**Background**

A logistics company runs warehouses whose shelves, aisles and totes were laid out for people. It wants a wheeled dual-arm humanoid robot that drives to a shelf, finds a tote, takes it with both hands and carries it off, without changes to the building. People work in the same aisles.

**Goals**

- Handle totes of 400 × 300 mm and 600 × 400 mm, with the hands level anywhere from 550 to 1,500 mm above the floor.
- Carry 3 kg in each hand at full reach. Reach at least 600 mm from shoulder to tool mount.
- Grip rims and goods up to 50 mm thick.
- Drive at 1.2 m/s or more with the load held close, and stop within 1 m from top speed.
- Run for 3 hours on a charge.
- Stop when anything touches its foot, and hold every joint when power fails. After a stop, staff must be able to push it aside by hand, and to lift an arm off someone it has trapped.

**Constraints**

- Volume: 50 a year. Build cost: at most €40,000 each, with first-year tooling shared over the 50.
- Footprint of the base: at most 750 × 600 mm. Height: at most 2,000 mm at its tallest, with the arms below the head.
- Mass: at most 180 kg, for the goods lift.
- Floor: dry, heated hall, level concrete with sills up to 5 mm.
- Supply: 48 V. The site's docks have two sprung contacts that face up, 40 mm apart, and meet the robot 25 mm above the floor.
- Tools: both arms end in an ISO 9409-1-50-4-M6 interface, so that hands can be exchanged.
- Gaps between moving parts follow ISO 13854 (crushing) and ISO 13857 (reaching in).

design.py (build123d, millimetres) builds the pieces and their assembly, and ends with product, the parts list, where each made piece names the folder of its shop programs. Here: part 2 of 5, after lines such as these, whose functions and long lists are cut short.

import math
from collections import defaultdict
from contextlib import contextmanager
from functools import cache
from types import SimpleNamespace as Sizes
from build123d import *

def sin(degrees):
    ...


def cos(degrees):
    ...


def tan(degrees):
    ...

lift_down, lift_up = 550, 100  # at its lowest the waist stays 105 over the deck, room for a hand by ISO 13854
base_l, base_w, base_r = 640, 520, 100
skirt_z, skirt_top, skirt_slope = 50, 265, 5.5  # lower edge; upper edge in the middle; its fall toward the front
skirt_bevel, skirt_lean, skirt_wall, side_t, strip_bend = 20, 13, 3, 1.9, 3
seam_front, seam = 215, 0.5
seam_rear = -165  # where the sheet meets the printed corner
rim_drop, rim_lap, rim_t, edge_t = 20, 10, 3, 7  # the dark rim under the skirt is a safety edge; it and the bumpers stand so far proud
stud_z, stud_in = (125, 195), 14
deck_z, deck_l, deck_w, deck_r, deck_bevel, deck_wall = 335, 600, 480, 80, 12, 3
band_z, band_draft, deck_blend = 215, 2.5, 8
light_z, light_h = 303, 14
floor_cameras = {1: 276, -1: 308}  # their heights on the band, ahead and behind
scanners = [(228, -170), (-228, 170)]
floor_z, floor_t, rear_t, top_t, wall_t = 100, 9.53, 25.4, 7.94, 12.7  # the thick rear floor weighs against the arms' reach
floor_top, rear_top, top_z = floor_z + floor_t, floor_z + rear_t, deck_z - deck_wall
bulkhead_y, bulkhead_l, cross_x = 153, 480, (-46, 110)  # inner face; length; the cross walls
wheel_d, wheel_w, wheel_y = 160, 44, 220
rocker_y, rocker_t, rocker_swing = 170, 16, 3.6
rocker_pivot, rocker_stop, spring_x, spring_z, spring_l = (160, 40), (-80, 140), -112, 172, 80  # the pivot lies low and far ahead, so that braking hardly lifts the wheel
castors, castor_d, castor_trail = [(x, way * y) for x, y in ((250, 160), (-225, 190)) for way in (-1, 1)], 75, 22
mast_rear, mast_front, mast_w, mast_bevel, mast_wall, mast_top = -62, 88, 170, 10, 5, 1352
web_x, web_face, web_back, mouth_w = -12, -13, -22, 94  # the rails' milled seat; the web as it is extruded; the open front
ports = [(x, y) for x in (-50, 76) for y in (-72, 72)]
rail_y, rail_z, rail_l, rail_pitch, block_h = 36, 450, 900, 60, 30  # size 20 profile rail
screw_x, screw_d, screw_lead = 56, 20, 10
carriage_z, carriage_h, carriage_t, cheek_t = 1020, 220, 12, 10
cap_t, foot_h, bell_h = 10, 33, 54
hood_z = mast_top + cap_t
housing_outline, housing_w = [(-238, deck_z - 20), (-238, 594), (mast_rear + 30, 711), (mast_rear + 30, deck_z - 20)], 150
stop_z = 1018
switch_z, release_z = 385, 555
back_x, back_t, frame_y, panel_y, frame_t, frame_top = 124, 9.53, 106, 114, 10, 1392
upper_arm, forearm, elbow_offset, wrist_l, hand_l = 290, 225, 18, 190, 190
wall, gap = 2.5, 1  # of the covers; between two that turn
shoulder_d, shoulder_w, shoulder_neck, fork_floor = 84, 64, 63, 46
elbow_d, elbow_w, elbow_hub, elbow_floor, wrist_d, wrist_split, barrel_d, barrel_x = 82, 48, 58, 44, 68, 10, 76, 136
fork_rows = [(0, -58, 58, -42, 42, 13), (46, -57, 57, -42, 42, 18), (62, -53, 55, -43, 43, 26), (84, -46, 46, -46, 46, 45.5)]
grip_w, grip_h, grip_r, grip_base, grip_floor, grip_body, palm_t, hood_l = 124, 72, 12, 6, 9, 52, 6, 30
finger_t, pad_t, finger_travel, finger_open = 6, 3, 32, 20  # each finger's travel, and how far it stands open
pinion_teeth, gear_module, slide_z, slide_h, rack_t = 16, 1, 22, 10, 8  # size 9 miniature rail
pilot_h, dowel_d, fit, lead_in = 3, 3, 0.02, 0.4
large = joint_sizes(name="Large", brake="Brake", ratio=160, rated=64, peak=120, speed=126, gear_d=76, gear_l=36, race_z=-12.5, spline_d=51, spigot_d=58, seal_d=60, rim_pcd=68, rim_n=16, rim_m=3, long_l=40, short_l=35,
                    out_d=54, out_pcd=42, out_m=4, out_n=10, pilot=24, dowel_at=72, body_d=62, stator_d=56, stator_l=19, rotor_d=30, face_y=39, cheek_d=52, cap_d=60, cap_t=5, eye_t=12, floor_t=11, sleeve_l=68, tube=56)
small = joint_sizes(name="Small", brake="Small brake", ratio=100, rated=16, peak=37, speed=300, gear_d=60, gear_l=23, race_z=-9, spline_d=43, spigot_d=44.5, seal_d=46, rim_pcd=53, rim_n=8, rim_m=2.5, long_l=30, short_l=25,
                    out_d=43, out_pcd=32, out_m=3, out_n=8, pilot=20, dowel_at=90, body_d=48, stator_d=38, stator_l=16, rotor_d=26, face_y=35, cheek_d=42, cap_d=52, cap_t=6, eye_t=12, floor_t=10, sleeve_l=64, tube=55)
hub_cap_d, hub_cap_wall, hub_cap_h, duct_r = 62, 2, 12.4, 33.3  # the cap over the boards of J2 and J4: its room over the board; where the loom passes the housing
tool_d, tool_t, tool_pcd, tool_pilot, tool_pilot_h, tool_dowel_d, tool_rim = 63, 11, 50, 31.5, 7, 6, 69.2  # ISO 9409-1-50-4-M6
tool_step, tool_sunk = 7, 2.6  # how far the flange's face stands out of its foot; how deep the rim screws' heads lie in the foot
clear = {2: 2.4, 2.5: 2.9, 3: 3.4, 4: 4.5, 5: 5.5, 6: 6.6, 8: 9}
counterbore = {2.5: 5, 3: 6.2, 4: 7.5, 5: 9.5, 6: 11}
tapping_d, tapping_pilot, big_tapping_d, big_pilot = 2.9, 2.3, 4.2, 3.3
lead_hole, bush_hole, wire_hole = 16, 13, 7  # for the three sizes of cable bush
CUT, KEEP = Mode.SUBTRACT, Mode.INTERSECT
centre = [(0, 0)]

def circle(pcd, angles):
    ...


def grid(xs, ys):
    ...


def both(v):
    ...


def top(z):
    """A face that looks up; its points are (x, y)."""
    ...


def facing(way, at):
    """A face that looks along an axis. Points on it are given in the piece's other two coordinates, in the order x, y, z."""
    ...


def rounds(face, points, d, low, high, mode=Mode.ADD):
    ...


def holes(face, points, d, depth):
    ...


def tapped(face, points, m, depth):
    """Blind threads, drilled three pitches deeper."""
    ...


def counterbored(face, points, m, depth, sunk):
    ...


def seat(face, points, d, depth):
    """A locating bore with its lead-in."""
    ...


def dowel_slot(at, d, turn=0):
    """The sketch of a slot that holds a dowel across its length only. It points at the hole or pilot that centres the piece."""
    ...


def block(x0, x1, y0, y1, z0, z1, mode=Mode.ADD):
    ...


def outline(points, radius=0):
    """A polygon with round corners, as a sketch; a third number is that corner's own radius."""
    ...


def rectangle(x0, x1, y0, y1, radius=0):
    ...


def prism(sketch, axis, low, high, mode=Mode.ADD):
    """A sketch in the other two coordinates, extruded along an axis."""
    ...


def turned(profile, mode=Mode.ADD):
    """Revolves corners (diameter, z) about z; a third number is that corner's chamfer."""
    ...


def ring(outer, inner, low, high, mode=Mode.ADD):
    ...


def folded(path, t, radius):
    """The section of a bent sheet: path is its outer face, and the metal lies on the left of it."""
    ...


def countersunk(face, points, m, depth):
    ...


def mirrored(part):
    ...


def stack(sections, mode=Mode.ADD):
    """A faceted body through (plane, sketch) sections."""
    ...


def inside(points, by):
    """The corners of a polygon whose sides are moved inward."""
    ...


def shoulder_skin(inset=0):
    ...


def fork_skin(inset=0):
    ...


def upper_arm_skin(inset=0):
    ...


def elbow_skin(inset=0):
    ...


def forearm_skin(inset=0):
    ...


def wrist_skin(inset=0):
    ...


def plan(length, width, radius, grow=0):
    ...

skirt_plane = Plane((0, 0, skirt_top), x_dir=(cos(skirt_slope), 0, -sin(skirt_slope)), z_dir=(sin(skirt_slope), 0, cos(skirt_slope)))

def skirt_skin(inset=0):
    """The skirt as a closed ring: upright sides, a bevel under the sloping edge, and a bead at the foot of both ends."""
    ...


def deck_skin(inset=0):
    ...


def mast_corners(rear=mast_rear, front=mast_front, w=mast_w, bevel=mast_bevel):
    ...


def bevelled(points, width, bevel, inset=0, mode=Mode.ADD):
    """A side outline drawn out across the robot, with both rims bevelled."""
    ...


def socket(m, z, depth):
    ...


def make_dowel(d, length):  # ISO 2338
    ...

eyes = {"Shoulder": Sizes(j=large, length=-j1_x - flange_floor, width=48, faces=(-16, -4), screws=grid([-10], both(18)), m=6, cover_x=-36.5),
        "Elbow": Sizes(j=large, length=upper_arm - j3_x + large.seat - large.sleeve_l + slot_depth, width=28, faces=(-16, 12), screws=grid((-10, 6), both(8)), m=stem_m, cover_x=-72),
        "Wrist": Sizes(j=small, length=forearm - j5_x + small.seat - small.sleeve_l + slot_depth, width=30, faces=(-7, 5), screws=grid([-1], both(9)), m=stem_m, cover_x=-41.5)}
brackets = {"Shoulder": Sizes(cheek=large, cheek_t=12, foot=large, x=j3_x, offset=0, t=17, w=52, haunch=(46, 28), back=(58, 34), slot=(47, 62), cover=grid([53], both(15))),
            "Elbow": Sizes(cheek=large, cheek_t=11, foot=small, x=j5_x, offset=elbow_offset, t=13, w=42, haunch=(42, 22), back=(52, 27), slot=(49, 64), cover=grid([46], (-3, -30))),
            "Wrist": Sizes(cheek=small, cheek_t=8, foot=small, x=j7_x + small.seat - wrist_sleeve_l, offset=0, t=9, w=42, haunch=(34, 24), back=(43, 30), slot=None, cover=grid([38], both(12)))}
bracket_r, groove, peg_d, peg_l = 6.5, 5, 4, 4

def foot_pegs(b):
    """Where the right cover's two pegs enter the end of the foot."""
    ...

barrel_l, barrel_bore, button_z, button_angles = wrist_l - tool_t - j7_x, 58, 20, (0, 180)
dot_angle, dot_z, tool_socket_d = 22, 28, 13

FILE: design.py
def make_tool_flange():  # ISO 9409-1-50-4-M6, its face at z = 0
    with BuildPart() as p:
        turned([(tool_socket_d + fit, -tool_pilot_h), (tool_pilot, -tool_pilot_h), (tool_pilot, 0, 0.5), (tool_d, 0, 0.4), (tool_d, -tool_step), (barrel_d, -tool_step, 0.3), (barrel_d, -tool_t), (barrel_bore - fit, -tool_t), (barrel_bore - fit, -tool_t - 2, 0.4), (tool_socket_d + fit, -tool_t - 2)])
        holes(top(0), circle(tool_pcd, range(45, 360, 90)), 6, tool_t + 2)
        holes(top(0), circle(tool_pcd, [0]), tool_dowel_d - fit, tool_t + 2)
        counterbored(top(-tool_step), circle(tool_rim, range(30, 360, 60)), 2.5, tool_t - tool_step, tool_sunk)
    return p.part


def make_tool_dowel():  # ISO 8735
    """Its thread serves to draw it, for a hand that has no hole for it."""
    with BuildPart() as p:
        add(make_dowel(tool_dowel_d, 16))
        tapped(top(16), centre, 4, 6)
    return p.part


def make_tool_socket():
    """Keyed, for power, CAN and the camera's coax; it stays behind the flange's face."""
    with BuildPart() as p:
        turned([(0, -16), (tool_socket_d, -16), (tool_socket_d, -tool_pilot_h), (16, -tool_pilot_h), (16, -5), (9, -5, 0.5), (9, -13), (0, -13)])
        block(3.8, 4.6, -0.8, 0.8, -13, -6)
    return p.part


def make_tool_plug():
    with BuildPart() as p:
        turned([(0, -12.9), (8.9, -12.9, 0.5), (8.9, 0), (tool_socket_d, 0), (tool_socket_d, grip_floor), (16, grip_floor), (16, grip_floor + 2), (0, grip_floor + 2)])
        block(3.7, 4.6, -0.9, 0.9, -13, -5, CUT)
    return p.part


# ======== Arm covers, each in two halves
def bracket_cover(name, skin, ties, bores, tongue, capped=True):
    """The left half is screwed to the cheek; the right one is pegged to the foot, and the ties clamp the bracket between the two."""
    b = brackets[name]
    back = b.cheek.face_y + b.cheek_t
    return Sizes(skin=skin, axis="Y", anchors={1: (back, b.cover)}, pegs={-1: (-b.foot.cheek_d / 2, foot_pegs(b))}, ties=ties, bores=bores + [(b.cheek.cap_d + 1, back, 70)] * capped, tongue=tongue)


def eye_cover(name, skin, ties, bores):
    e = eyes[name]
    return Sizes(skin=skin, axis="Y", anchors={s: (y, [(e.cover_x, 0)]) for s, y in zip(both(1), e.faces)}, pegs={}, ties=ties, bores=bores, tongue=None)


hub_bore = (hub_cap_d + 2 * gap, -70, -40)
# The body, the axis across the split, for each half the skeleton's face and the screws or pegs in it, the screws from half to half, round openings about y,
# and the piece of the fork's floor (x, y, z from and to) that belongs to the right half, so that the left one passes the bracket
covers = {"Shoulder": Sizes(skin=shoulder_skin, axis="Z", anchors={s: (s * eyes["Shoulder"].width / 2, [(eyes["Shoulder"].cover_x, large.eye_y)]) for s in both(1)}, pegs={}, ties=[], bores=[], tongue=None),
          "Fork": bracket_cover("Shoulder", fork_skin, grid([64], both(33)), [(large.gear_d + 2, -37, 37), hub_bore], (fork_floor, shoulder_w / 2, -28, 28), False),
          "Upper arm": eye_cover("Elbow", upper_arm_skin, grid([140 - upper_arm], both(39.5)), []),
          "Elbow": bracket_cover("Elbow", elbow_skin, [(62, -46), (62, 10)], [(large.gear_d + 1.2, -29, 29), hub_bore], (elbow_floor, elbow_w / 2, -40.5, 6)),
          "Forearm": eye_cover("Wrist", forearm_skin, grid([-90], both(32)) + grid([-45], both(27)), [(small.gear_d + 2, wrist_split - 4, 40)]),
          "Wrist": bracket_cover("Wrist", wrist_skin, grid([96], both(32)), [(small.gear_d + 2, 0, wrist_split + 5)], (barrel_d / 2, wrist_split, -23, 23))}
boss_floor, anchor_floor, mark_depth = 3, 2.5, 0.8
mouth_d, mouth_l, tongue_x = 86, 1.5, 14  # a rim inside the fork cover's round end; where a left half's notch for the bracket begins
# Shallow marks: the axis they are seen along and their reach on it, then their sides. A long strip on the wrist, two dimples and an oval under the elbow's hub, two dimples on each face of the fork
on_right, on_left, on_faces = ("Y", -70, -10), ("Y", 10, 70), ("Z", -60, 60)
marks = {"Wrist": [(on_right, (56, 124, 13, 25))], "Elbow": [(on_right, (16, 22, -40, -34)), (on_right, (30, 36, -40, -34)), (on_left, (20, 40, -41, -35))],
         "Fork": [(on_faces, (52, 58, 32, 38)), (on_faces, (63, 69, 27, 33))]}


def side_face(axis, side, at):
    return facing(("+" if side > 0 else "-") + axis, at)


@cache
def arm_shell(name):
    c = covers[name]
    with BuildPart() as room:
        add(c.skin(wall))
        for side, (at, points) in {**c.anchors, **c.pegs}.items():
            rounds(side_face(c.axis, side, at), points, 9, 0, 70, CUT)
        if c.ties:
            rounds(facing("+Y", 0), c.ties, 8.6, -70, 70, CUT)
        if name == "Fork":
            end = facing("+X", fork_rows[-1][0])
            rounds(end, centre, 2 * mouth_d, -mouth_l, 1, CUT)
            rounds(end, centre, mouth_d, -mouth_l, 1)
    with BuildPart() as sunk:
        for reach, sides in marks.get(name, ()):
            prism(rectangle(*sides, 2.9), *reach)
        if name in marks:
            add(c.skin(mark_depth), mode=CUT)
    with BuildPart() as p:
        add(c.skin())
        add(room.part, mode=CUT)
        if name in marks:
            add(sunk.part, mode=CUT)
        for d, low, high in c.bores:
            rounds(facing("+Y", 0), centre, d, low, high, CUT)
        for side, (at, points) in c.pegs.items():
            rounds(side_face(c.axis, side, at), points, peg_d, -peg_l, 0)
    return p.part


def make_arm_cover(name, side):
    c, parting = covers[name], side_face(covers[name].axis, side, 0)
    with BuildPart() as share:
        prism(rectangle(-400, 400, -100, 100), c.axis, *sorted((0, side * 100)))
        if c.tongue and side > 0:
            x, y, low, high = c.tongue
            block(tongue_x, x + wall + 0.5, 0, y + gap + wall + 0.5, low, high, CUT)
        elif c.tongue:
            x, y, low, high = c.tongue
            block(x - 0.3, x + wall + 0.3, 0, y + gap + wall - 0.5, low + 0.3, high - 0.3)
    with BuildPart() as p:
        add(arm_shell(name))
        add(share.part, mode=KEEP)
        if side in c.anchors:
            at, points = c.anchors[side]
            rounds(side_face(c.axis, side, at), points, clear[3], 0, anchor_floor, CUT)
            rounds(side_face(c.axis, side, at), points, 6.2, anchor_floor, 70, CUT)
        if c.ties and side < 0:
            rounds(parting, c.ties, 3.2, 0, boss_floor, CUT)
            rounds(parting, c.ties, 6, boss_floor, 70, CUT)
        elif c.ties:
            rounds(parting, c.ties, tapping_pilot, 0, 8, CUT)
    return p.part


# ======== Gripper: x forward from the tool flange, the fingers travel along y
grip_posts, hood_posts, motor_screws, slide_screws = grid(both(55), both(22)), grid(both(55), [0]), grid(both(13), both(7)), range(-40, 41, 20)
palm_x = grip_body + palm_t
rack_x, nose_x, pitch_r = palm_x + slide_h, palm_x + hood_l, pinion_teeth * gear_module / 2
jaw_y, jaw_t, jaw_z, block_y = pad_t + finger_t, 7, (12, 32), (-31, -1)  # from the pad's face; each finger runs on two blocks
slide_holes, finger_screws, tool_screws = grid(both(5), both(7.5)), grid((nose_x + 8, nose_x + 20), [slide_z]), circle(tool_pcd, range(45, 360, 90))
block_screws = [(y + u, slide_z + v) for y in block_y for u, v in slide_holes]
rack_end, seat_top, block_sunk, slide_l = -41, 33.2, 2.5, 100
rack_gaps = [-finger_open + k * math.pi * gear_module for k in range(-5, 9)]
pad_x, prong_gap, palm_lead, plug_boss = hand_l - 52, 10, (-44, 0), 20


def grip_outline(inset=0):
    return plan(grip_w, grip_h, grip_r, -inset)


def make_gripper_base():
    """It stays on the tool flange; four screws from behind free the rest of the gripper as one."""
    face = facing("+X", grip_base)
    with BuildPart() as p:
        prism(grip_outline(), "X", 0, grip_base)
        rounds(facing("-X", 0), centre, tool_pilot - fit, 0, 4)
        seat(face, centre, plug_boss + fit, grip_base + 4)
        holes(face, tool_screws, clear[6], grip_base)
        prism(dowel_slot((tool_pcd / 2, 0), tool_dowel_d), "X", 0, grip_base, CUT)
        holes(face, grip_posts, clear[4], grip_base)
    return p.part


def make_gripper_body():
    y, z, floor = grip_w / 2 - 3, grip_h / 2 - 3, facing("+X", grip_floor)
    half = [(y - 9, -z, 8), (y - 9, -16, 2), (y, -16, 6.5), (y, 16, 6.5), (y - 9, 16, 2), (y - 9, z, 8)]
    with BuildPart() as p:
        prism(grip_outline(), "X", grip_base, grip_body)
        prism(outline(half + [(-u, -v, r) for u, v, r in half]), "X", grip_floor, grip_body, CUT)
        rounds(facing("+X", 0), centre, plug_boss - fit, 2, grip_base)
        holes(floor, centre, tool_socket_d + fit, grip_floor)
        holes(floor, tool_screws, counterbore[6], grip_floor - grip_base)  # for the heads of the base's screws
        holes(floor, circle(tool_pcd, [0]), tool_dowel_d + fit, grip_floor - grip_base)
        for face in (facing("+X", grip_body), facing("-X", grip_base)):
            tapped(face, grip_posts, 4, 9)
    return p.part


def make_palm_plate():
    face = facing("+X", palm_x)
    with BuildPart() as p:
        prism(grip_outline(), "X", grip_body, palm_x)
        holes(face, grip_posts, clear[4], palm_t)
        holes(face, motor_screws, clear[3], palm_t)
        holes(face, grid(slide_screws, both(slide_z)) + hood_posts, 3, palm_t)
        seat(face, centre, 14 + fit, palm_t)
        holes(face, [palm_lead], wire_hole, palm_t)
    return p.part


def make_gripper_motor():
    with BuildPart() as p:
        prism(plan(36, 36, 4), "X", 26, grip_body)
        rounds(facing("+X", 0), centre, 14, grip_body, grip_body + 2)
        rounds(facing("+Y", 0), [(39, 0)], 24, 18, 44)
        holes(facing("+X", grip_body + 2), centre, 6.1, 14)
        holes(facing("+X", grip_body), motor_screws, 3, 6)
    return p.part


def make_gripper_shaft():
    with BuildPart() as p:
        rounds(facing("+X", 0), centre, 6, grip_body - 11.9, rack_x + rack_t)
        block(palm_x, rack_x + rack_t, -3, 3, 2.5, 3, CUT)
    return p.part


pinion_backlash, pinion_hub = 0.1, 8


def make_pinion():
    """Along z, with a tooth on +x."""
    base, tip, root = pitch_r * cos(20), pitch_r + gear_module, pitch_r - 1.25 * gear_module
    involute = lambda r: math.degrees(math.sqrt(max(r * r / base ** 2 - 1, 0)) - math.acos(min(base / r, 1)))
    half = lambda r: 90 / pinion_teeth - math.degrees(pinion_backlash / 2 / pitch_r) + involute(pitch_r) - involute(r)
    radii = (base, (base + tip) / 2, tip)
    with BuildPart() as p:
        with BuildSketch():
            with BuildLine():
                for k in range(pinion_teeth):
                    at = lambda r, a: circle(2 * r, [k * 360 / pinion_teeth + a])[0]
                    for way in both(1):
                        Line(at(root, way * half(base)), at(base, way * half(base)))
                        ThreePointArc(*[at(r, way * half(r)) for r in radii])
                    ThreePointArc(at(tip, -half(tip)), at(tip, 0), at(tip, half(tip)))
                    ThreePointArc(at(root, half(base)), at(root, 180 / pinion_teeth), at(root, 360 / pinion_teeth - half(base)))
            make_face()
        extrude(amount=rack_t)
        rounds(top(0), centre, 13, -pinion_hub, 0)
        holes(top(rack_t), centre, 6 + fit, rack_t + pinion_hub)
        holes(facing("+X", 6.5), [(0, -pinion_hub / 2)], 3, 6.5)
    return p.part


def make_jaw():
    """Rack, seat on the rail's blocks, and the post for a finger."""
    m, tip, far = gear_module, pitch_r - gear_module, jaw_y + jaw_t
    with BuildPart() as p:
        prism(outline([(rack_end, tip), (far, tip), (far, seat_top), (rack_end, seat_top, 2)]), "X", rack_x, rack_x + rack_t)
        block(rack_x + rack_t, nose_x + 26, jaw_y, far, *jaw_z)
        for y in rack_gaps:
            wide, narrow = math.pi * m / 4 + m * tan(20), math.pi * m / 4 - 1.25 * m * tan(20)
            prism(outline([(y - wide, tip), (y + wide, tip), (y + narrow, tip + 2.25 * m), (y - narrow, tip + 2.25 * m)]), "X", rack_x, rack_x + rack_t, CUT)
        counterbored(facing("+X", rack_x + rack_t), block_screws, 3, rack_t, block_sunk)
        holes(facing("+Y", far), finger_screws, clear[4], jaw_t)
    return p.part


def make_finger():
    z, notch = grip_h / 2 - 2, pad_x + 6
    with BuildPart() as p:
        prism(outline([(nose_x + 2, -z, 2), (hand_l, -z, 3), (hand_l, -prong_gap / 2, 2), (notch, -prong_gap / 2, 5), (notch, prong_gap / 2, 5), (hand_l, prong_gap / 2, 2), (hand_l, z, 3), (nose_x + 2, z, 2)]), "Y", pad_t, jaw_y)
        for z in both(20):
            prism(rectangle(nose_x + 32, hand_l - 10, z - 5, z + 5, 5), "Y", jaw_y - 2, jaw_y, CUT)
        holes(facing("+Y", jaw_y), finger_screws, 4, finger_t)
    return p.part


def make_finger_pad():
    with BuildPart() as p:
        prism(plan(hand_l - pad_x - 2, 26, 3), "Z", 0, pad_t)
    return p.part


def make_gripper_hood():
    face = facing("+X", nose_x)
    with BuildPart() as p:
        prism(grip_outline(), "X", palm_x, nose_x)
        chamfer(p.faces().sort_by(Axis.X)[-1].edges(), 1.5)
        prism(grip_outline(wall), "X", palm_x, nose_x - 3, CUT)
        rounds(face, hood_posts, 10, -hood_l, -2)
        counterbored(face, hood_posts, 3, hood_l, hood_l - 4)
        for way in both(1):
            block(nose_x - 3, nose_x, way * (jaw_y - 0.5), way * (finger_travel + jaw_y + jaw_t), way * (jaw_z[0] - 0.5), way * (jaw_z[1] + 0.5), CUT)
        holes(face, centre, 12.2, 3)
    return p.part


def make_palm_camera():
    with BuildPart() as p:
        block(nose_x - 8, nose_x - 3, -8, 8, -8, 8)
        rounds(facing("+X", nose_x), centre, 12, -3, 0)
    return p.part


def make_slide_rail():  # MGN9
    with BuildPart() as p:
        block(0, 6.5, *both(slide_l / 2), -4.5, 4.5)
        for z in both(4.5):
            rounds(facing("+Y", 0), [(4.3, z)], 1.6, *both(slide_l / 2), CUT)
        counterbored(facing("+X", 6.5), grid(slide_screws, [0]), 3, 6.5, 3.5)
    return p.part


def make_slide_block():  # MGN9C
    ends = both(28.9 / 2)
    with BuildPart() as p:
        block(2, slide_h, *ends, -10, 10)
        block(0, 6.55, *ends, -4.55, 4.55, CUT)
        rounds(facing("+Y", 0), grid([4.3], both(4.55)), 1.4, *ends)
        holes(facing("+X", slide_h), slide_holes, 3, 3)  # the guide's own threads are only 3 deep, in steel
    return p.part


# ======== Chassis
wheel_z, top_under = wheel_d / 2, top_z - top_t
bulkhead_mid = bulkhead_y + wall_t / 2
floor_screws, top_screws, cross_z = grid((-160, -60, 70, 120, 205), both(bulkhead_mid)), grid((-215, -80, 30, 215), both(bulkhead_mid)), (200, 285)
castor_screws, skirt_screws, pivot_ear = grid(both(25), both(25)), (62, 140), [rocker_pivot[0] + v for v in both(20)]
well_x, arch_top, arch_y, arch_screws = 135, 196, (194, 254), grid((202, 226), [floor_z + floor_t / 2])
spring_y, spring_seat_h, spring_d, spring_wire, spring_coils, spring_free = rocker_y + rocker_t / 2, 3, 24, 2.8, 12, 111
post_d, spring_spigot, pin_d, slot_w = 22.6, 18, 15.94, 18.4
seat_notch = (spring_x - 26, spring_x + 16, 150, spring_z)  # in the bulkhead's rear window, where the spring's seat swings down
gear_d, gear_screws, hub_screws = 70, circle(84, range(45, 360, 90)), circle(44, range(0, 360, 60))
battery_x, battery_l, battery_w, battery_h = -162, 208, 250, 160
battery_screws, battery_pins, contact_x = grid([battery_x - battery_l / 2 - 11], both(100)), grid(both(80), [151]), -280
contact_z, contact_t = 25, 4  # the charging contacts lie below the rim, so that the dock's sprung contacts pass under the safety edge
# The sockets in the battery's rear face: plug, y, z. Each lead leaves toward its own side, so that a pulled plug swings out of the battery's way
battery_sockets = [("Battery plug", 56, 250), ("Battery plug", -56, 250), ("Charge plug", -56, 200), ("Signal plug", 56, 200)]
battery_back, plug_d, plug_depth, plug_h = battery_x - battery_l / 2, {"Battery plug": 20, "Charge plug": 24, "Signal plug": 14}, 14, 24
# Bought electrics: length, width, height, and where each stands (x, y, turn)
electrics = {"Servo driver": Sizes(size=(100, 34, 110), at=[(196, -104, 0), (196, -66, 0), (196, -28, 0)]), "Safety controller": Sizes(size=(100, 45, 100), at=[(196, 16, 0)]),
             "Converter": Sizes(size=(100, 36, 60), at=[(196, 61, 0), (196, 101, 0)]), "Contactor": Sizes(size=(44, 40, 58), at=[(215, -201, 90), (215, 201, 90)]),
             "Main fuse": Sizes(size=(40, 22, 30), at=[(-165, 202, 90)]), "Fuse block": Sizes(size=(48, 32, 40), at=[(-165, -202, 90)]),
             "Brake chopper": Sizes(size=(40, 36, 70), at=[(165, 202, 90)]), "Inertial unit": Sizes(size=(36, 36, 16), at=[(165, -202, 90)])}
unit_sizes = {**{name: e.size for name, e in electrics.items()}, "Computer": (104, 76, 180), "Wireless router": (120, 84, 16), "Arm controller": (56, 58, 70), "Speaker": (46, 46, 26), "Limit switch": (12, 14, 28)}
computer_at, ear_t = (-142, 0, 90), 3
scanner_leads = [(x, y + math.copysign(7, y)) for x, y in scanners]
scanner_screws, deck_screws = [(x + dx, y) for x, y in scanners for dx in both(28)], [(228, 170), (-228, -170)]
housing_screws, housing_window = grid((-215, -90), both(housing_w / 2 + 6)), (-100, -70, -45, 45)
bell_screws = [(screw_x + x, y) for x, y in grid(both(19), both(24))]
mast_leads, floor_leads = grid([-40], (0, -50, 50)), [(contact_x + 4, -142), (280, 0)]
mast_dowel_d, mast_dowels, thrust_dowels = 5, grid([-17], both(rail_y)), grid([screw_x], both(27))  # they tie the screw's two bearings to the rails
# A flush hatch in the deck: drivers, safety controller and converters lift out through it
hatch, hatch_window, hatch_screws = (114, 277, -133, 133), (130, 261, -124, 124), grid((122, 269.5), both(90))
battery_notch, housing_lug = (battery_w / 2 + 10, rear_top + battery_h + 5), 8  # in the deck's band, behind the skirt


def floor_at(x):
    return floor_top if x > 0 else rear_top


def ears(name, x=0, y=0, turn=0):
    """The two screws of an electrical unit."""
    return [(x + u, y + v) for u, v in circle(unit_sizes[name][0] + 12, (turn, turn + 180))]


def make_unit(name):
    """A bought box on z = 0, with two ears, and two sockets and fins if it is tall."""
    length, width, height = unit_sizes[name]
    with BuildPart() as p:
        prism(plan(length + 24, min(width, 30), 3), "Z", 0, ear_t)
        prism(plan(length, width, 2), "Z", 0, height)
        holes(top(ear_t), ears(name), clear[4], ear_t)
        if height > 55:
            for z in range(12, height - 8, 12):
                block(*both(length / 2 - 5), width / 2 - 5, width / 2, z, z + 6, CUT)
            for x in both(length / 4):
                block(x - 7, x + 7, -6, 6, height - 6, height, CUT)
    return p.part


def make_floor_plate(end):
    """The front or the rear one. The drive units lie between them; the front one has a notch for the lift motor and one for each bulkhead's ear."""
    level, own = floor_at(end), lambda points: [(x, y) for x, y in points if x * end > 0]
    face, t, (a, b) = top(level), level - floor_z, pivot_ear
    ear = [(well_x, rocker_y + 1, 3), (b + 4, rocker_y + 1, 3), (b + 4, bulkhead_y - 2, 3), (a - 8, bulkhead_y - 2, 3), (a - 8, rocker_y - 3, 3)] if end > 0 else [(well_x, rocker_y - 3, 6)]
    half = [(deck_l / 2, deck_w / 2, deck_r), (well_x, deck_w / 2, 3), *ear, (46, rocker_y - 3, 3), *[(46, 47, 3), (screw_x + 47, 47, 20)] * (end > 0)]
    thread = lambda side, points, m: holes(side, own(points), m, t) if end > 0 else tapped(side, own(points), m, 2 * m + 2)
    with BuildPart() as p:
        prism(outline([(end * x, y, r) for x, y, r in half] + [(end * x, -y, r) for x, y, r in half[::-1]]), "Z", floor_z, level)
        holes(face, own(floor_screws), clear[6], t)
        holes(face, own(floor_leads), lead_hole, t)
        thread(facing("-Z", floor_z), [(x + u, y + v) for x, y in castors for u, v in castor_screws], 6)
        thread(face, [e for name, unit in electrics.items() for at in unit.at for e in ears(name, *at)], 4)
        if end < 0:
            thread(face, battery_screws, 6)
            thread(facing("-Z", floor_z), grid([contact_x + 22], both(46)), 4)
        for way in both(1):
            tapped(side_face("X", end, end * deck_l / 2), [(way * y, level - floor_t / 2) for y in skirt_screws], 4, 11)
            tapped(side_face("X", -end, end * well_x), [(way * y, z) for y, z in arch_screws], 4, 9)
    return p.part


def make_bulkhead():
    with BuildPart() as p:
        (a, b), low = pivot_ear, rocker_pivot[1] - 15
        ear = [(a, floor_top), (a, low, 15), (b, low, 15), (b, floor_top)]
        prism(outline([(-bulkhead_l / 2, rear_top), (-44, rear_top), (-30, 134, 12), (30, 134, 12), (46, floor_top), *ear, (bulkhead_l / 2, floor_top), (bulkhead_l / 2, top_under), (-bulkhead_l / 2, top_under)]), "Y", *both(wall_t / 2))
        for x0, x1 in ((-212, -70), (-22, 86), (134, 212)):
            prism(rectangle(x0, x1, 165, top_under - 30, 15), "Y", *both(wall_t / 2), CUT)
        prism(rectangle(*seat_notch, 6), "Y", *both(wall_t / 2), CUT)
        face = facing("+Y", wall_t / 2)
        holes(face, [rocker_pivot, rocker_stop], 8, wall_t)
        holes(face, grid(cross_x, cross_z), clear[6], wall_t)
        for x in {x for x, _ in floor_screws}:
            tapped(facing("-Z", floor_at(x)), [(x, 0)], 6, 13)
        tapped(top(top_under), [(x, 0) for x, y in top_screws if y > 0], 6, 14)
    return p.part


def make_cross_wall():
    with BuildPart() as p:
        prism(rectangle(*both(bulkhead_y), 140, top_under - 24), "X", *both(wall_t / 2))
        for way in both(1):
            prism(rectangle(way * 12, way * (bulkhead_y - 28), 162, top_under - 46, 15), "X", *both(wall_t / 2), CUT)
            tapped(side_face("Y", way, way * bulkhead_y), grid([0], cross_z), 6, 14)
        holes(facing("+X", wall_t / 2), battery_pins, 8.5, wall_t)
    return p.part


def make_top_plate():
    face = top(top_z)
    with BuildPart() as p:
        prism(plan(556, 420, 50), "Z", top_under, top_z)
        for window in (housing_window, hatch_window):
            prism(rectangle(*window, 10), "Z", top_under, top_z, CUT)
        holes(face, [(screw_x, 0)], 36, top_t)
        for right, left in (mast_dowels, thrust_dowels):
            holes(face, [left], mast_dowel_d + fit, top_t)
            prism(dowel_slot(right, mast_dowel_d, 90), "Z", top_under, top_z, CUT)
        holes(face, mast_leads + scanner_leads, lead_hole, top_t)
        holes(face, ports, clear[8], top_t)
        holes(face, bell_screws, clear[5], top_t)
        countersunk(face, top_screws + grid([spring_x], both(spring_y)), 6, top_t)
        holes(face, scanner_screws + deck_screws + housing_screws + ears("Computer", *computer_at), 4, top_t)
        holes(face, hatch_screws, 3, top_t)
    return p.part


def make_rocker():
    """Along y from its middle; both sides are alike."""
    face, (px, pz), pivot = facing("+Y", rocker_t / 2), rocker_pivot, Vector(*rocker_pivot)
    low, high = (pivot + (Vector(*rocker_stop) - pivot).rotate(Axis.Z, a) for a in both(-rocker_swing))  # the stop pin at both ends of the swing
    slot = Pos((low + high) / 2) * Rot(0, 0, (high - low).get_angle(Vector(1, 0))) * plan((high - low).length + pin_d, slot_w, slot_w / 2)
    with BuildPart() as p:
        prism(outline([(spring_x - 14, spring_z, 4), (spring_x - 14, 120, 10), (-16, 27, 50), (px + 17, pz - 16, 16), (px + 17, pz + 12, 16), (-50, spring_z, 20)]), "Y", *both(rocker_t / 2))
        prism(slot, "Y", *both(rocker_t / 2), CUT)
        seat(face, [(0, wheel_z)], gear_d + fit, rocker_t)
        seat(face, [rocker_pivot], 20, rocker_t)
        holes(face, [(x, wheel_z + z) for x, z in gear_screws], 6, rocker_t)
        tapped(top(spring_z), [(spring_x, 0)], 6, 13)
    return p.part


rocker_gap = rocker_y - bulkhead_y - wall_t
pin_l = rocker_gap + rocker_t + 0.2  # leaves the rocker its end play


def make_rocker_pin():
    with BuildPart() as p:
        turned([(8.5, 0), (pin_d, 0, 0.5), (pin_d, pin_l), (26, pin_l), (26, pin_l + 4, 0.5), (8.5, pin_l + 4)])
    return p.part


def make_rocker_bush():
    with BuildPart() as p:
        turned([(16, 0.1, 0.4), (26, 0.1, 0.4), (26, rocker_gap), (20.05, rocker_gap), (20.05, rocker_gap + rocker_t, 0.5), (16, rocker_gap + rocker_t, 0.4)])
    return p.part


def make_spring_seat():
    with BuildPart() as p:
        turned([(clear[6], 0), (spring_d, 0, 0.4), (spring_d, spring_seat_h), (spring_spigot, spring_seat_h), (spring_spigot, 12, 1), (11, 12), (11, 5), (clear[6], 5)])
    return p.part


def make_spring_post():
    length = top_under - spring_z - spring_seat_h - spring_l
    with BuildPart() as p:
        turned([(0, -length - 12), (spring_spigot, -length - 12, 1), (spring_spigot, -length), (post_d, -length, 0.2), (post_d, 0, 0.5), (0, 0)])
        tapped(top(0), centre, 6, 14)
    return p.part


def make_wheel_drive():
    """Servo, brake and planetary gear; z = 0 is the face that bears on the rocker."""
    with BuildPart() as p:
        prism(plan(60, 60, 20), "Z", -150, -30)
        turned([(0, -30), (gear_d, -30, 1), (gear_d, 0), (96, 0), (96, 6), (66, 6), (66, 20, 1), (50.2, 20), (50.2, 8), (0, 8)])
        holes(top(6), gear_screws, clear[6], 6)
    return p.part


def make_wheel_drive_output():
    with BuildPart() as p:
        turned([(0, 8.1), (50, 8.1), (50, 20.5), (56, 20.5), (56, 26), (30, 26), (30, 29, 0.5), (0, 29)])
        holes(top(26), hub_screws, 6, 10)
    return p.part


tyre_t, hub_in = 12, wheel_y - wheel_w / 2 - rocker_y - rocker_t


def make_wheel_hub():
    rim_d, out = wheel_d - 2 * tyre_t - 3 * fit, hub_in + wheel_w
    with BuildPart() as p:
        turned([(30 + fit, 26, lead_in), (rim_d - 12, 26), (rim_d - 12, hub_in), (rim_d, hub_in, 1), (rim_d, out, 1), (rim_d - 12, out), (rim_d - 12, 34), (30 + fit, 34)])
        holes(top(34), hub_screws, clear[6], 8)
    return p.part


def make_tyre():
    with BuildPart() as p:
        turned([(wheel_d - 2 * tyre_t, hub_in), (wheel_d, hub_in, 3), (wheel_d, hub_in + wheel_w, 3), (wheel_d - 2 * tyre_t, hub_in + wheel_w)])
    return p.part


def make_wheel_arch():
    """Keeps what the tyre throws off the electrics."""
    with BuildPart() as p:
        prism(folded([(well_x, floor_z - 3), (well_x, arch_top), (-well_x, arch_top), (-well_x, floor_z - 3)], side_t, strip_bend), "Y", *arch_y)
        holes(facing("+X", well_x), arch_screws, clear[4], 2 * well_x)
    return p.part


def make_castor_plate():
    with BuildPart() as p:
        prism(plan(66, 66, 6), "Z", floor_z - 3, floor_z)
        rounds(top(floor_z), centre, 50, -10, -3)
        rounds(top(floor_z), centre, 12, -18, -10)
        holes(top(floor_z), castor_screws, clear[6], 3)
    return p.part

def make_castor_fork():
    axle = (-castor_trail, castor_d / 2)
    with BuildPart() as p:
        ring(50, 12.1, floor_z - 18, floor_z - 10.05)
        for y in both(15):
            prism(outline([(-18, floor_z - 16, 0), (18, floor_z - 16, 0), (axle[0] + 4, axle[1] - 13, 8), (axle[0] - 16, axle[1] - 4, 8)]), "Y", y - 1.5, y + 1.5)
        rounds(facing("+Y", 0), [axle], 8, -18, 18)
    return p.part


def make_castor_wheel():
    with BuildPart() as p:
        turned([(8.1, -13.4), (18, -13.4), (18, -8), (54, -8), (54, -12), (castor_d, -12, 3), (castor_d, 12, 3), (54, 12), (54, 8), (18, 8), (18, 13.4), (8.1, 13.4)])
    return p.part


def make_battery():
    """Its two pins enter the cross wall, and two screws from above hold its feet; with the skirts off and its plugs pulled, it slides out to the rear."""
    feet = [(x - battery_x, y) for x, y in battery_screws]
    with BuildPart() as p:
        prism(plan(battery_l, battery_w, 8), "Z", 0, battery_h)
        for name, y, z in battery_sockets:
            holes(facing("-X", -battery_l / 2), [(y, z - rear_top)], plug_d[name] - 4, plug_depth + 1)
            rounds(facing("-X", -battery_l / 2), [(y, z - rear_top)], plug_d[name] - 3, -plug_depth - 1, 2.4 - plug_depth, CUT)
        rounds(facing("+X", battery_l / 2), [(y, z - rear_top) for y, z in battery_pins], 8, 0, 16)
        for x, y in feet:
            block(x - 9, -battery_l / 2, y - 14, y + 14, 0, 4)
        holes(top(4), feet, clear[6], 4)
        block(*both(battery_l / 2), *both(70), 0, 2, CUT)  # it slides on two runners
    return p.part


def make_angled_plug(name):
    """Touch-proof; z = 0 lies on its socket, where its slit shroud latches, and its lead leaves along x."""
    d = plug_d[name]
    with BuildPart() as p:
        turned([(0, 0), (d - 6.4, 0), (d - 6.4, -plug_depth), (d - 4.6, -plug_depth), (d - 3.2, 2 - plug_depth), (d - 4, 2.4 - plug_depth), (d - 4, 0), (d, 0), (d, plug_h, 2), (0, plug_h)])
        for x, y in ((d, 1), (1, d)):
            block(*both(x), *both(y), -plug_depth, 0, CUT)
        rounds(facing("+X", 0), [(0, plug_h - 10)], 0.6 * d, 0, plug_h)
    return p.part


def make_charging_block():
    with BuildPart() as p:
        block(contact_x + 12, contact_x + 32, -54, 54, floor_z - 5, floor_z)
        block(contact_x - 14, contact_x + 32, -38, 38, contact_z + contact_t, floor_z)
        holes(top(floor_z), grid([contact_x + 22], both(46)), clear[4], 5)
    return p.part


def make_charging_contact():
    with BuildPart() as p:
        block(contact_x - 10, contact_x + 28, -12, 12, contact_z, contact_z + contact_t)
    return p.part


# ======== Base covers
side_path = [(base_w / 2, -300), (base_w / 2, -skirt_bevel), (base_w / 2 - skirt_lean, 0)]
side_studs, lug_h, lug_floor, bumper_l, bumper_lead = grid((seam_front - stud_in, seam_rear + stud_in), stud_z), 8, 6, 149, (20, skirt_z + 16)


def make_skirt_side(side):
    with BuildPart() as p:
        extrude(Plane(skirt_plane.origin, x_dir=(0, 1, 0), z_dir=skirt_plane.x_dir) * folded(side_path, side_t, 3), 300, both=True)
        block(seam_rear + seam, seam_front - seam, 0, base_w, skirt_z, deck_z, KEEP)
        holes(facing("+Y", base_w / 2), side_studs, 4, side_t)
    return p.part if side > 0 else mirrored(p.part)


def make_skirt_corner(end, side):
    x, lap = (seam_front if end > 0 else seam_rear), base_w / 2 - side_t
    with BuildPart() as p:
        add(skirt_skin())
        add(skirt_skin(skirt_wall), mode=CUT)
        block(x, end * base_l, seam / 2, base_w, 0, deck_z, KEEP)
        block(x - end * 26, x + end * 5, lap - 3.5, lap, stud_z[0] - 12, stud_z[1] + 12)  # laps behind the side panel
        holes(facing("+Y", lap), grid([x - end * stud_in], stud_z), clear[4], 3.5)
        holes(side_face("X", end, end * (base_l / 2 + 7)), [bumper_lead], 5, 12)
        edge, wall_x, level = end * deck_l / 2, end * (base_l / 2 - 1), floor_at(end)
        for y in skirt_screws:  # lugs that rest on the floor plate and are screwed to its edge from outside
            block(edge - end * 10, wall_x, y - 7, y + 7, level, level + lug_h)
            block(edge, wall_x, y - 7, y + 7, level - 12, level)
            prism(outline([(edge - end * 4, level + lug_h), (wall_x, level + lug_h), (wall_x, level + 70)]), "Y", y - 1.5, y + 1.5)
            counterbored(side_face("X", end, edge + end * 30), [(y, level - floor_t / 2)], 4, 30, 30 - lug_floor)
    return p.part if side > 0 else mirrored(p.part)


def make_skirt_rim():
    """A safety edge round one half of the base. Its foot lies behind the skirt's lower edge, and its switching chamber stands out under it."""
    with BuildPart() as p:
        stack([(top(skirt_z - h), plan(base_l + 12, base_w, base_r - 6, edge_t - less)) for h, less in ((rim_drop, 6), (rim_drop - 6, 0), (5, 0), (seam, 4))])
        prism(plan(base_l, base_w, base_r, -skirt_wall - 0.05), "Z", skirt_z - rim_drop, skirt_z + rim_lap)
        prism(plan(base_l, base_w, base_r, -skirt_wall - rim_t), "Z", 0, floor_z, CUT)
        block(*both(base_l), seam / 2, base_w, 0, floor_z, KEEP)
    return p.part


def make_bumper():
    """One for each corner of the skirt, so that the two halves come off by themselves."""
    with BuildPart() as p:
        prism(outline([(0, skirt_z + 6, 0), (edge_t, skirt_z + 6), (edge_t, skirt_z + 27), (0, skirt_z + 27, 0)], 5), "Y", *both(bumper_l / 2))
    return p.part


# Where a light strip's lead passes the band, on the corner's diagonal
light_lead = (deck_l / 2 - deck_r + deck_r * cos(45), deck_w / 2 - deck_r + deck_r * sin(45), light_z + light_h / 2)


def band_plane(end):
    """Where a floor camera lies on the band."""
    z = floor_cameras[end]
    return Plane((end * (deck_l / 2 + (deck_z - deck_bevel - z) * tan(band_draft)), 0, z), x_dir=(0, end, 0), z_dir=(end * cos(band_draft), 0, sin(band_draft)))


def make_floor_camera():
    """Its wide lenses watch the floor under the scanners' plane."""
    with BuildPart() as p:
        stack([(top(0), plan(64, 22, 6)), (top(10), plan(60, 16, 4))])
        holes(top(10), grid((-18, 0, 18), [0]), 8, 1)
    return p.part


def make_deck():
    face = top(deck_z)
    with BuildPart() as p:
        add(deck_skin())
        add(deck_skin(deck_wall), mode=CUT)
        prism(outline(inside(mast_corners(), -1), 4), "Z", top_z, deck_z, CUT)
        prism(rectangle(*housing_window, 10), "Z", top_z, deck_z, CUT)
        prism(rectangle(*hatch, 10), "Z", top_z, deck_z, CUT)
        block(-base_l, -deck_l / 2 + 10, *both(battery_notch[0]), 0, battery_notch[1], CUT)
        holes(face, scanner_leads, 12, deck_wall)
        holes(face, scanner_screws + deck_screws + housing_screws + ears("Computer", *computer_at), clear[4], deck_wall)
        x, y, z = light_lead
        for a, b in grid(both(1), both(1)):
            holes(Plane((a * (x + 2), b * (y + 2), z), z_dir=(a, b, 0)), centre, 5, 10)
        for end, z in floor_cameras.items():
            holes(side_face("X", end, end * (deck_l / 2 + 4)), [(0, z)], wire_hole, 10)
    return p.part


def make_hatch():
    x0, x1, y0, y1 = hatch
    with BuildPart() as p:
        prism(rectangle(x0 + seam, x1 - seam, y0 + seam, y1 - seam, 10 - seam), "Z", top_z, deck_z)
        holes(top(deck_z), hatch_screws, clear[3], deck_wall)
    return p.part


def make_corner_light(run):
    """Wraps a corner of the band, about the centre of that corner, and runs on so far along both sides."""
    flare = lambda z: (deck_z - deck_bevel - z) * tan(band_draft)
    corner = lambda r: outline([(-100, -100, 0), (r, -100, 0), (r, r, r), (-100, r, 0)])
    with BuildPart() as p:
        stack([(top(light_z + h), corner(deck_r + flare(light_z + h) + out)) for h, out in ((0, 1), (3, 3), (light_h - 3, 3), (light_h, 1))])
        stack([(top(z), corner(deck_r + flare(z) + 0.05)) for z in (light_z - 1, light_z + light_h + 1)], CUT)
        for axis in "XY":
            prism(rectangle(-run, 200, light_z - 0.2, light_z + light_h + 0.2, light_h / 2), axis, -200, 200, KEEP)
    return p.part


def make_scanner():
    with BuildPart() as p:
        turned([(0, 0), (66, 0), (66, 3), (48, 3), (48, 14), (44, 16), (44, 38), (0, 38)])
        holes(top(3), grid(both(28), [0]), clear[4], 3)
    return p.part


def make_scanner_cap():
    with BuildPart() as p:
        turned([(0, 38), (47, 38), (47, 50, 2), (0, 50)])
    return p.part


housing_recess = [(-200, 380), (-200, 538), (-70, 626), (-70, 362), (-120, 362)]
vents = grid(range(-180, -83, 8), range(462, 535, 8))
eave, ridge = (Vector(x, 0, z) for x, z in housing_outline[1:3])
roof_plane = Plane(eave, x_dir=ridge - eave, z_dir=Vector(0, 1, 0).cross(ridge - eave))


def make_rear_housing():
    """Its own z = 0 is its roof."""
    half, depth = housing_w / 2, 4
    with BuildPart() as room:
        bevelled(housing_outline, housing_w, 8, skirt_wall)
        for way in both(1):
            stack([(Plane.XZ.offset(way * y), outline(inside(housing_recess, by), 8)) for y, by in ((half - skirt_wall + 1, -3.5), (half - skirt_wall - depth, 6.5))], CUT)
    with BuildPart() as p:
        bevelled(housing_outline, housing_w, 8)
        for way in both(1):
            stack([(Plane.XZ.offset(way * y), outline(inside(housing_recess, by), 8)) for y, by in ((half + 1, -2), (half - depth, 8))], CUT)
        for x, y in housing_screws:
            prism(outline([(x - 19, 0.85 * y), (x + 10, 0.85 * y), (x + 10, y * 1.08), (x - 6, y * 1.08)]), "Z", deck_z, deck_z + housing_lug)
        add(room.part, mode=CUT)
        block(-300, mast_rear, -100, 100, deck_z, 800, KEEP)
        holes(facing("+Y", half), vents, 4, housing_w)
        holes(top(deck_z + housing_lug), housing_screws, clear[4], housing_lug)
        holes(facing("-X", housing_outline[0][0]), grid([0], (switch_z, release_z)), 22.4, skirt_wall)
    with BuildPart() as lying:
        add(roof_plane.to_local_coords(p.part))
    return lying.part


contacts_w, contacts_h, contacts_z, operator_flat = 36, 40, (-50, -12), 8  # a flat on each operator keys its contact block


def make_main_switch():  # for a 22 hole, the panel's face at z = 0
    with BuildPart() as p:
        turned([(0, -24), (22, -24), (22, 0), (32, 0), (32, 10, 1), (22, 10), (22, 14), (0, 14)])
        prism(plan(10, 26, 3), "Z", 14, 30)
        block(-11, 11, operator_flat, 11, -24, contacts_z[1], CUT)
    return p.part


def make_contact_block():
    """Clips on a 22 operator behind the panel's nut; its terminals lie in its sides."""
    with BuildPart() as p:
        prism(plan(contacts_w, contacts_h, 2), "Z", *contacts_z)
        holes(top(contacts_z[1]), centre, 22, 12)
        block(-11, 11, operator_flat, 11, -24, contacts_z[1])
    return p.part


def make_release_button():  # for a 22 hole, the panel's face at z = 0
    with BuildPart() as p:
        turned([(0, -24), (22, -24), (22, 0), (29, 0), (29, 3, 1), (21, 3), (21, 1), (20, 1), (20, 2), (0, 2)])
        block(-11, 11, operator_flat, 11, -24, contacts_z[1], CUT)
    return p.part


# ======== Mast and lift
rail_screws = [rail_z + rail_pitch / 2 + k * rail_pitch for k in range(rail_l // rail_pitch)]
carriage_x, carriage_top, cheek_y = web_x + block_h, carriage_z + carriage_h, 41
block_z, nut_z, nut_block_h = (carriage_z + 40, carriage_top - 40), carriage_z + 95, 34
# The torso's cables pass the mast's slots in a duct in each cheek, shut by a flush lid whose rubber liner clamps them
cheek_h, duct_w, duct_floor, core_d = 166, 15, 1, 3.6
lid_x, lid_w, lid_t, lid_seat, liner_t, lid_screws = (70, back_x - 1), 32, 0.76, 0.8, 1, grid((76, 112), both(12))
cheek_mid = carriage_top - cheek_h / 2
cheek_z = [cheek_mid + v for v in (-67, -30, 30, 67)]
block_holes, nut_holes = grid(both(16), both(18)), circle(47, (45, 90, 135, 225, 270, 315))  # the nut: DIN 69051, form B
nut_screws, nut_block_screws = [(screw_x + x, y) for x, y in nut_holes], grid(both(22), [nut_z + 25])
nut_dowels, datum_h = grid(both(24), [nut_z + 9]), 3  # two dowels and a shoulder for the left guide blocks tie the nut to the left rail
# Beside the strip two slots of 8 are left, and its flanges keep a fingertip the 20 away that ISO 13857 asks; the cheeks are necked to 6 to run in them
cheek_neck, cheek_web, strip_t = (66, 104), 6, 2.28
strip_x, strip_w, strip_flange, strip_screws = mast_front - strip_t, 78, 20, grid(both(12), (top_z + 20, mast_top + cap_t / 2))
# An energy chain hangs from the cap on each side of the carriage: its height, width and bend radius, its fixed leg, and the screws of its ends
chain_h, chain_w, chain_r, chain_x, chain_y, chain_end_l, chain_screws = 15, 16.5, 28, -2, 69, 22, grid((12, 18), [0])
chain_hangers, moving_x, angle_screws, angle_drop, angle_t = grid([chain_x], both(chain_y)), chain_x + 2 * chain_r, (51, 59), 42, 3.04
stop_screws, seat_y = grid(both(24), [stop_z]), (rail_y - 10, rail_y + 10.5)
router_lead, hood_dimple = 1300, (40, hood_z + 14)
buffer_h, buffer_x = 12, carriage_x + carriage_t / 2
stop_block_z = carriage_z - lift_down - buffer_h
switch_heights, router_z, pack_screws, hood_screws = (stop_block_z + 19, mast_top - 19), 1190, grid(both(56), (1112, 1325)), grid([0], both(48))
shim_d, shim_bore, shim_t = 34.8, 28, 0.5  # on the bell's spigot; picked to suit the coated top plate, so that the thrust bearings' outer rings are clamped
bell_z, motor_holes, thrust_z = top_under - bell_h, circle(70, range(45, 360, 90)), top_z + 25 + shim_t
clamp_screws = grid([11], (22, 42))
# The screw's greased top journal is a sliding fit in its bearing, with room to the shoulder and to a circlip, so that the screw can grow with its heat
top_bearing_w, top_float, clip_groove, clip_w, clip_t = 9, 0.5, 14.3, 1.1, 1  # 6002; DIN 471 15 x 1
clip_z = mast_top + top_bearing_w + top_float
screw_top = clip_z + 3
post_screws, post_x, post_w, post_camera, post_pad, post_foot = grid([42], both(12)), 42, 44, (0, 0), 9, 12
# The lift's hand drive: a long 8 mm ball-end key, led through the hood to a socket in the screw's top, winds the torso up against the slipping brake with 2.2 N m
crank_key, crank_x, crank_hole = 8, 70, 11


def mast_section():
    """The extrusion: a closed cell at the rear, the web with a pad for each rail, an open front, and four screw ports."""
    y, lip, pad = mast_w / 2 - mast_wall, mast_front - mast_wall, web_x + 2
    rear = [(mast_rear + mast_wall, 64, 3), (-42, 64, 5), (-42, y, 3), (web_back, y, 3)]
    front = [(web_face, rail_y - 14, 1), (pad, rail_y - 14, 1), (pad, rail_y + 10, 1), (web_face, rail_y + 10, 1), (web_face, y, 3), (68, y, 3), (68, 64, 5), (lip, 64, 2), (lip, mouth_w / 2, 1), (mast_front, mouth_w / 2, 1), *[(x, v, 2) for x, v in mast_corners()[:4]]]
    whole = lambda half: half + [(x, -v, r) for x, v, r in half[::-1]]
    with BuildSketch(mode=Mode.PRIVATE) as section:
        add(outline(whole(front)))
        add(outline(whole(rear)), mode=CUT)
        with Locations(*ports):
            Circle(3.4, mode=CUT)
    return section.sketch


def rail_seats():
    """From and to in y. The left rail is pushed against its shoulder; the right one has play, and is set by the carriage."""
    return seat_y, (-seat_y[1], 0.5 - seat_y[0])


def make_mast_beam():
    web, back, web_t = facing("+X", web_x), facing("-X", mast_rear), web_x - web_back
    with BuildPart() as p:
        prism(mast_section(), "Z", top_z, mast_top)
        for ys in rail_seats():
            block(web_x, web_x + 3, *ys, top_z, mast_top, CUT)
        for face in (top(mast_top), facing("-Z", top_z)):
            holes(face, ports, 8, 20)
            holes(face, mast_dowels, mast_dowel_d - fit, 10)
        holes(web, grid(both(rail_y), rail_screws) + grid(both(12), [stop_block_z - 10]), 5, web_t)
        holes(web, [e for z in switch_heights for e in ears("Limit switch", 0, z, 90)], 4, web_t)
        holes(web, grid([0], switch_heights), wire_hole, web_t)
        holes(back, pack_screws + stop_screws + ears("Wireless router", 0, router_z, 90), 4, mast_wall)
        holes(back, [(0, stop_z)], wire_hole, mast_wall)
        holes(back, [(0, router_lead)], 12, mast_wall)
    return p.part


def make_lift_rail():  # size 20, along z
    with BuildPart() as p:
        prism(outline([(0, -10), (17.5, -10, 1), (17.5, 10, 1), (0, 10)]), "Z", rail_z, rail_z + rail_l)
        rounds(top(rail_z), grid([11], both(10.5)), 5, 0, rail_l, CUT)
        counterbored(facing("+X", 17.5), grid([0], rail_screws), 5, 17.5, 8.5)
    return p.part


def make_lift_block():
    with BuildPart() as p:
        block(4.6, block_h, -22, 22, -25, 25)
        block(4.6, block_h - 1, -21, 21, -38, 38)
        block(0, 17.55, -10.05, 10.05, -38, 38, CUT)
        rounds(top(0), grid([11], both(10.5)), 4.9, -38, 38)
        holes(facing("+X", block_h), block_holes, 5, 6.5)
    return p.part


def make_carriage_plate():
    front, back = facing("+X", carriage_x + carriage_t), facing("-X", carriage_x)
    with BuildPart() as p:
        prism(rectangle(*both(rail_y + 22), carriage_z, carriage_top, 3), "X", carriage_x, carriage_x + carriage_t)
        block(carriage_x - datum_h, carriage_x, rail_y - 27, rail_y - 22, carriage_z, carriage_top)
        holes(front, nut_dowels, mast_dowel_d + fit, carriage_t)
        counterbored(front, [(y + u, z + v) for y, z in grid(both(rail_y), block_z) for u, v in block_holes], 5, carriage_t, 5.5)
        counterbored(back, grid(both(cheek_y), cheek_z) + nut_block_screws, 6, carriage_t, 6.5)
    return p.part


def make_carriage_cheek():
    """About its own middle in y and z; turned over, it serves the right side."""
    x, screws_at = carriage_x + carriage_t, grid([0], [z - cheek_mid for z in cheek_z])
    with BuildPart() as p:
        prism(rectangle(x, back_x, *both(cheek_h / 2)), "Y", *both(cheek_t / 2))
        block(*cheek_neck, -cheek_t, cheek_t / 2 - cheek_web, *both(cheek_h), CUT)
        prism(rectangle(x + 14, back_x + 20, *both(duct_w / 2), 6.5), "Y", cheek_t / 2 - cheek_web + duct_floor, cheek_t, CUT)
        prism(rectangle(lid_x[0] - 4, back_x + 20, *both(lid_w / 2 + seam), 6.5), "Y", cheek_t / 2 - lid_seat, cheek_t, CUT)
        holes(facing("+Y", cheek_t / 2), lid_screws, 3, cheek_t)
        tapped(facing("-X", x), screws_at, 6, 12)
        tapped(facing("+X", back_x), screws_at, 6, 12)
        holes(facing("+Y", cheek_t / 2), grid(angle_screws, both(angle_drop)), 4, cheek_t)
    return p.part


def make_duct_lid():
    """It lies on y = 0."""
    with BuildPart() as p:
        prism(rectangle(*lid_x, *both(lid_w / 2), 3), "Y", 0, lid_t)
        holes(facing("+Y", lid_t), lid_screws, clear[3], lid_t)
    return p.part


def make_duct_liner():
    """Under the lid, and past its edge where the cores come in; it is drawn free, 0.4 into the cores that it presses on."""
    with BuildPart() as p:
        prism(rectangle(lid_x[0] - 1, lid_x[1], *both(duct_w / 2 - 0.2), 1), "Y", -liner_t, 0)
    return p.part


angle_x, angle_path = (31, 65), [(0, 7), (0, -15), (chain_y - cheek_y - cheek_t / 2 + 9.7, -15)]
angle_hole = (moving_x, chain_y - cheek_y - cheek_t / 2)


def make_chain_angle():
    """Carries a chain's moving end; y = 0 lies on the cheek, and its two screws at z = 0."""
    foot = facing("-Z", angle_path[1][1])
    with BuildPart() as p:
        prism(folded(angle_path, angle_t, 3.5), "X", *angle_x)
        holes(facing("+Y", angle_t), grid(angle_screws, [0]), clear[4], angle_t)
        holes(foot, [angle_hole], bush_hole, angle_t)
        holes(foot, [(moving_x - u, angle_hole[1]) for u, _ in chain_screws], 3, angle_t)
    return p.part


def make_chain_end():
    """A chain's end link with its flange; it hangs under z = 0."""
    with BuildPart() as p:
        block(*both(chain_h / 2), *both(chain_w / 2), -chain_end_l, 0)
        block(0, 22, *both(chain_w / 2), -3, 0)
        block(*both(5.25), *both(5), -chain_end_l, 0, CUT)
        holes(top(0), chain_screws, clear[3], 3)
    return p.part


def make_nut_block():
    x, face = carriage_x + carriage_t, facing("-Z", nut_z)
    with BuildPart() as p:
        prism(rectangle(x, screw_x + 25, -30, 30, 3), "Z", nut_z, nut_z + nut_block_h)
        seat(face, [(screw_x, 0)], 36 + fit, nut_block_h)
        tapped(face, nut_screws, 6, 12)
        tapped(facing("-X", x), nut_block_screws, 6, 12)
        holes(facing("-X", x), nut_dowels, mast_dowel_d - fit, 10)
    return p.part


def make_ball_screw():
    journal, shoulder = 15 - fit, mast_top - top_float
    with BuildPart() as p:
        turned([(0, bell_z + 34), (12, bell_z + 34, 0.5), (12, top_under - 2), (15, top_under - 2), (15, thrust_z), (18, thrust_z), (18, thrust_z + 12), (screw_d, thrust_z + 12),
                (screw_d, mast_top - 6), (18, mast_top - 6), (18, shoulder), (journal, shoulder), (journal, clip_z), (clip_groove, clip_z), (clip_groove, clip_z + clip_w), (journal, clip_z + clip_w),
                (journal, screw_top, 0.5), (0, screw_top)])
        socket(crank_key, screw_top, crank_key + 2)
    return p.part


def make_circlip():  # DIN 471 15 x 1, as it sits in its groove
    lugs = circle(clip_groove + 3.8, both(18))
    with BuildPart() as p:
        ring(clip_groove + 4.4, clip_groove, 0, clip_t)
        block(0, clip_groove, *both(2.8), 0, clip_t, CUT)
        rounds(top(0), lugs, 3.4, 0, clip_t)
        holes(top(clip_t), lugs, 1.7, clip_t)
    return p.part


def make_ball_nut():
    with BuildPart() as p:
        ring(58, screw_d + 0.1, nut_z - 10, nut_z)
        block(-22, 22, -30, 30, nut_z - 10, nut_z, KEEP)
        ring(36, screw_d + 0.1, nut_z, nut_z + 42)
        holes(top(nut_z), nut_holes, clear[6], 10)
    return p.part


def make_thrust_block():
    """Holds the screw's pair of bearings down on the shim and the motor bell's spigot."""
    with BuildPart() as p:
        prism(rectangle(screw_x - 30, strip_x, -33, 33, 3), "Z", top_z, top_z + foot_h)
        seat(facing("-Z", top_z), [(screw_x, 0)], 35, thrust_z - top_z)
        holes(top(top_z + foot_h), [(screw_x, 0)], 29, foot_h)
        tapped(facing("-Z", top_z), bell_screws, 5, 12)
        holes(facing("-Z", top_z), thrust_dowels, mast_dowel_d - fit, 10)
        tapped(facing("+X", strip_x), [(y, z) for y, z in strip_screws if z < rail_z], 3, 7)
    return p.part


def make_motor_bell():
    """Its spigot enters the thrust block's bearing seat, and so centres the motor on the screw."""
    spigot, tip = 35 - fit, thrust_z - 22 - shim_t
    with BuildPart() as p:
        turned([(50 + fit, bell_z, 0.5), (82, bell_z, 0.5), (82, top_under, 0.5), (spigot, top_under), (spigot, tip, 0.5), (28, tip), (28, top_under - 4), (50 + fit, top_under - 4)])
        counterbored(facing("-Z", bell_z), [(x - screw_x, y) for x, y in bell_screws], 5, bell_h, 30)
        tapped(facing("-Z", bell_z), circle(70, range(0, 360, 90)), 5, 11)
        holes(facing("+X", 41), [(clamp_screws[1][0], bell_z + clamp_screws[1][1])], 8.5, 24)  # the key reaches the coupling here
    return p.part


def make_lift_motor():  # 60 square, 50 pilot, 70 bolt circle; its face at z = 0
    with BuildPart() as p:
        prism(plan(60, 60, 4), "Z", -7, 0)
        prism(plan(60, 60, 3), "Z", -140, -7)
        rounds(top(-7), motor_holes, 13, -133, 0, CUT)
        rounds(top(0), centre, 50, 0, 3)
        holes(top(0), motor_holes, clear[5], 7)
        holes(top(3), centre, 14.1, 30)
    return p.part


def make_lift_motor_shaft():
    with BuildPart() as p:
        turned([(0, -26.9), (14, -26.9), (14, 30, 0.5), (0, 30)])
    return p.part
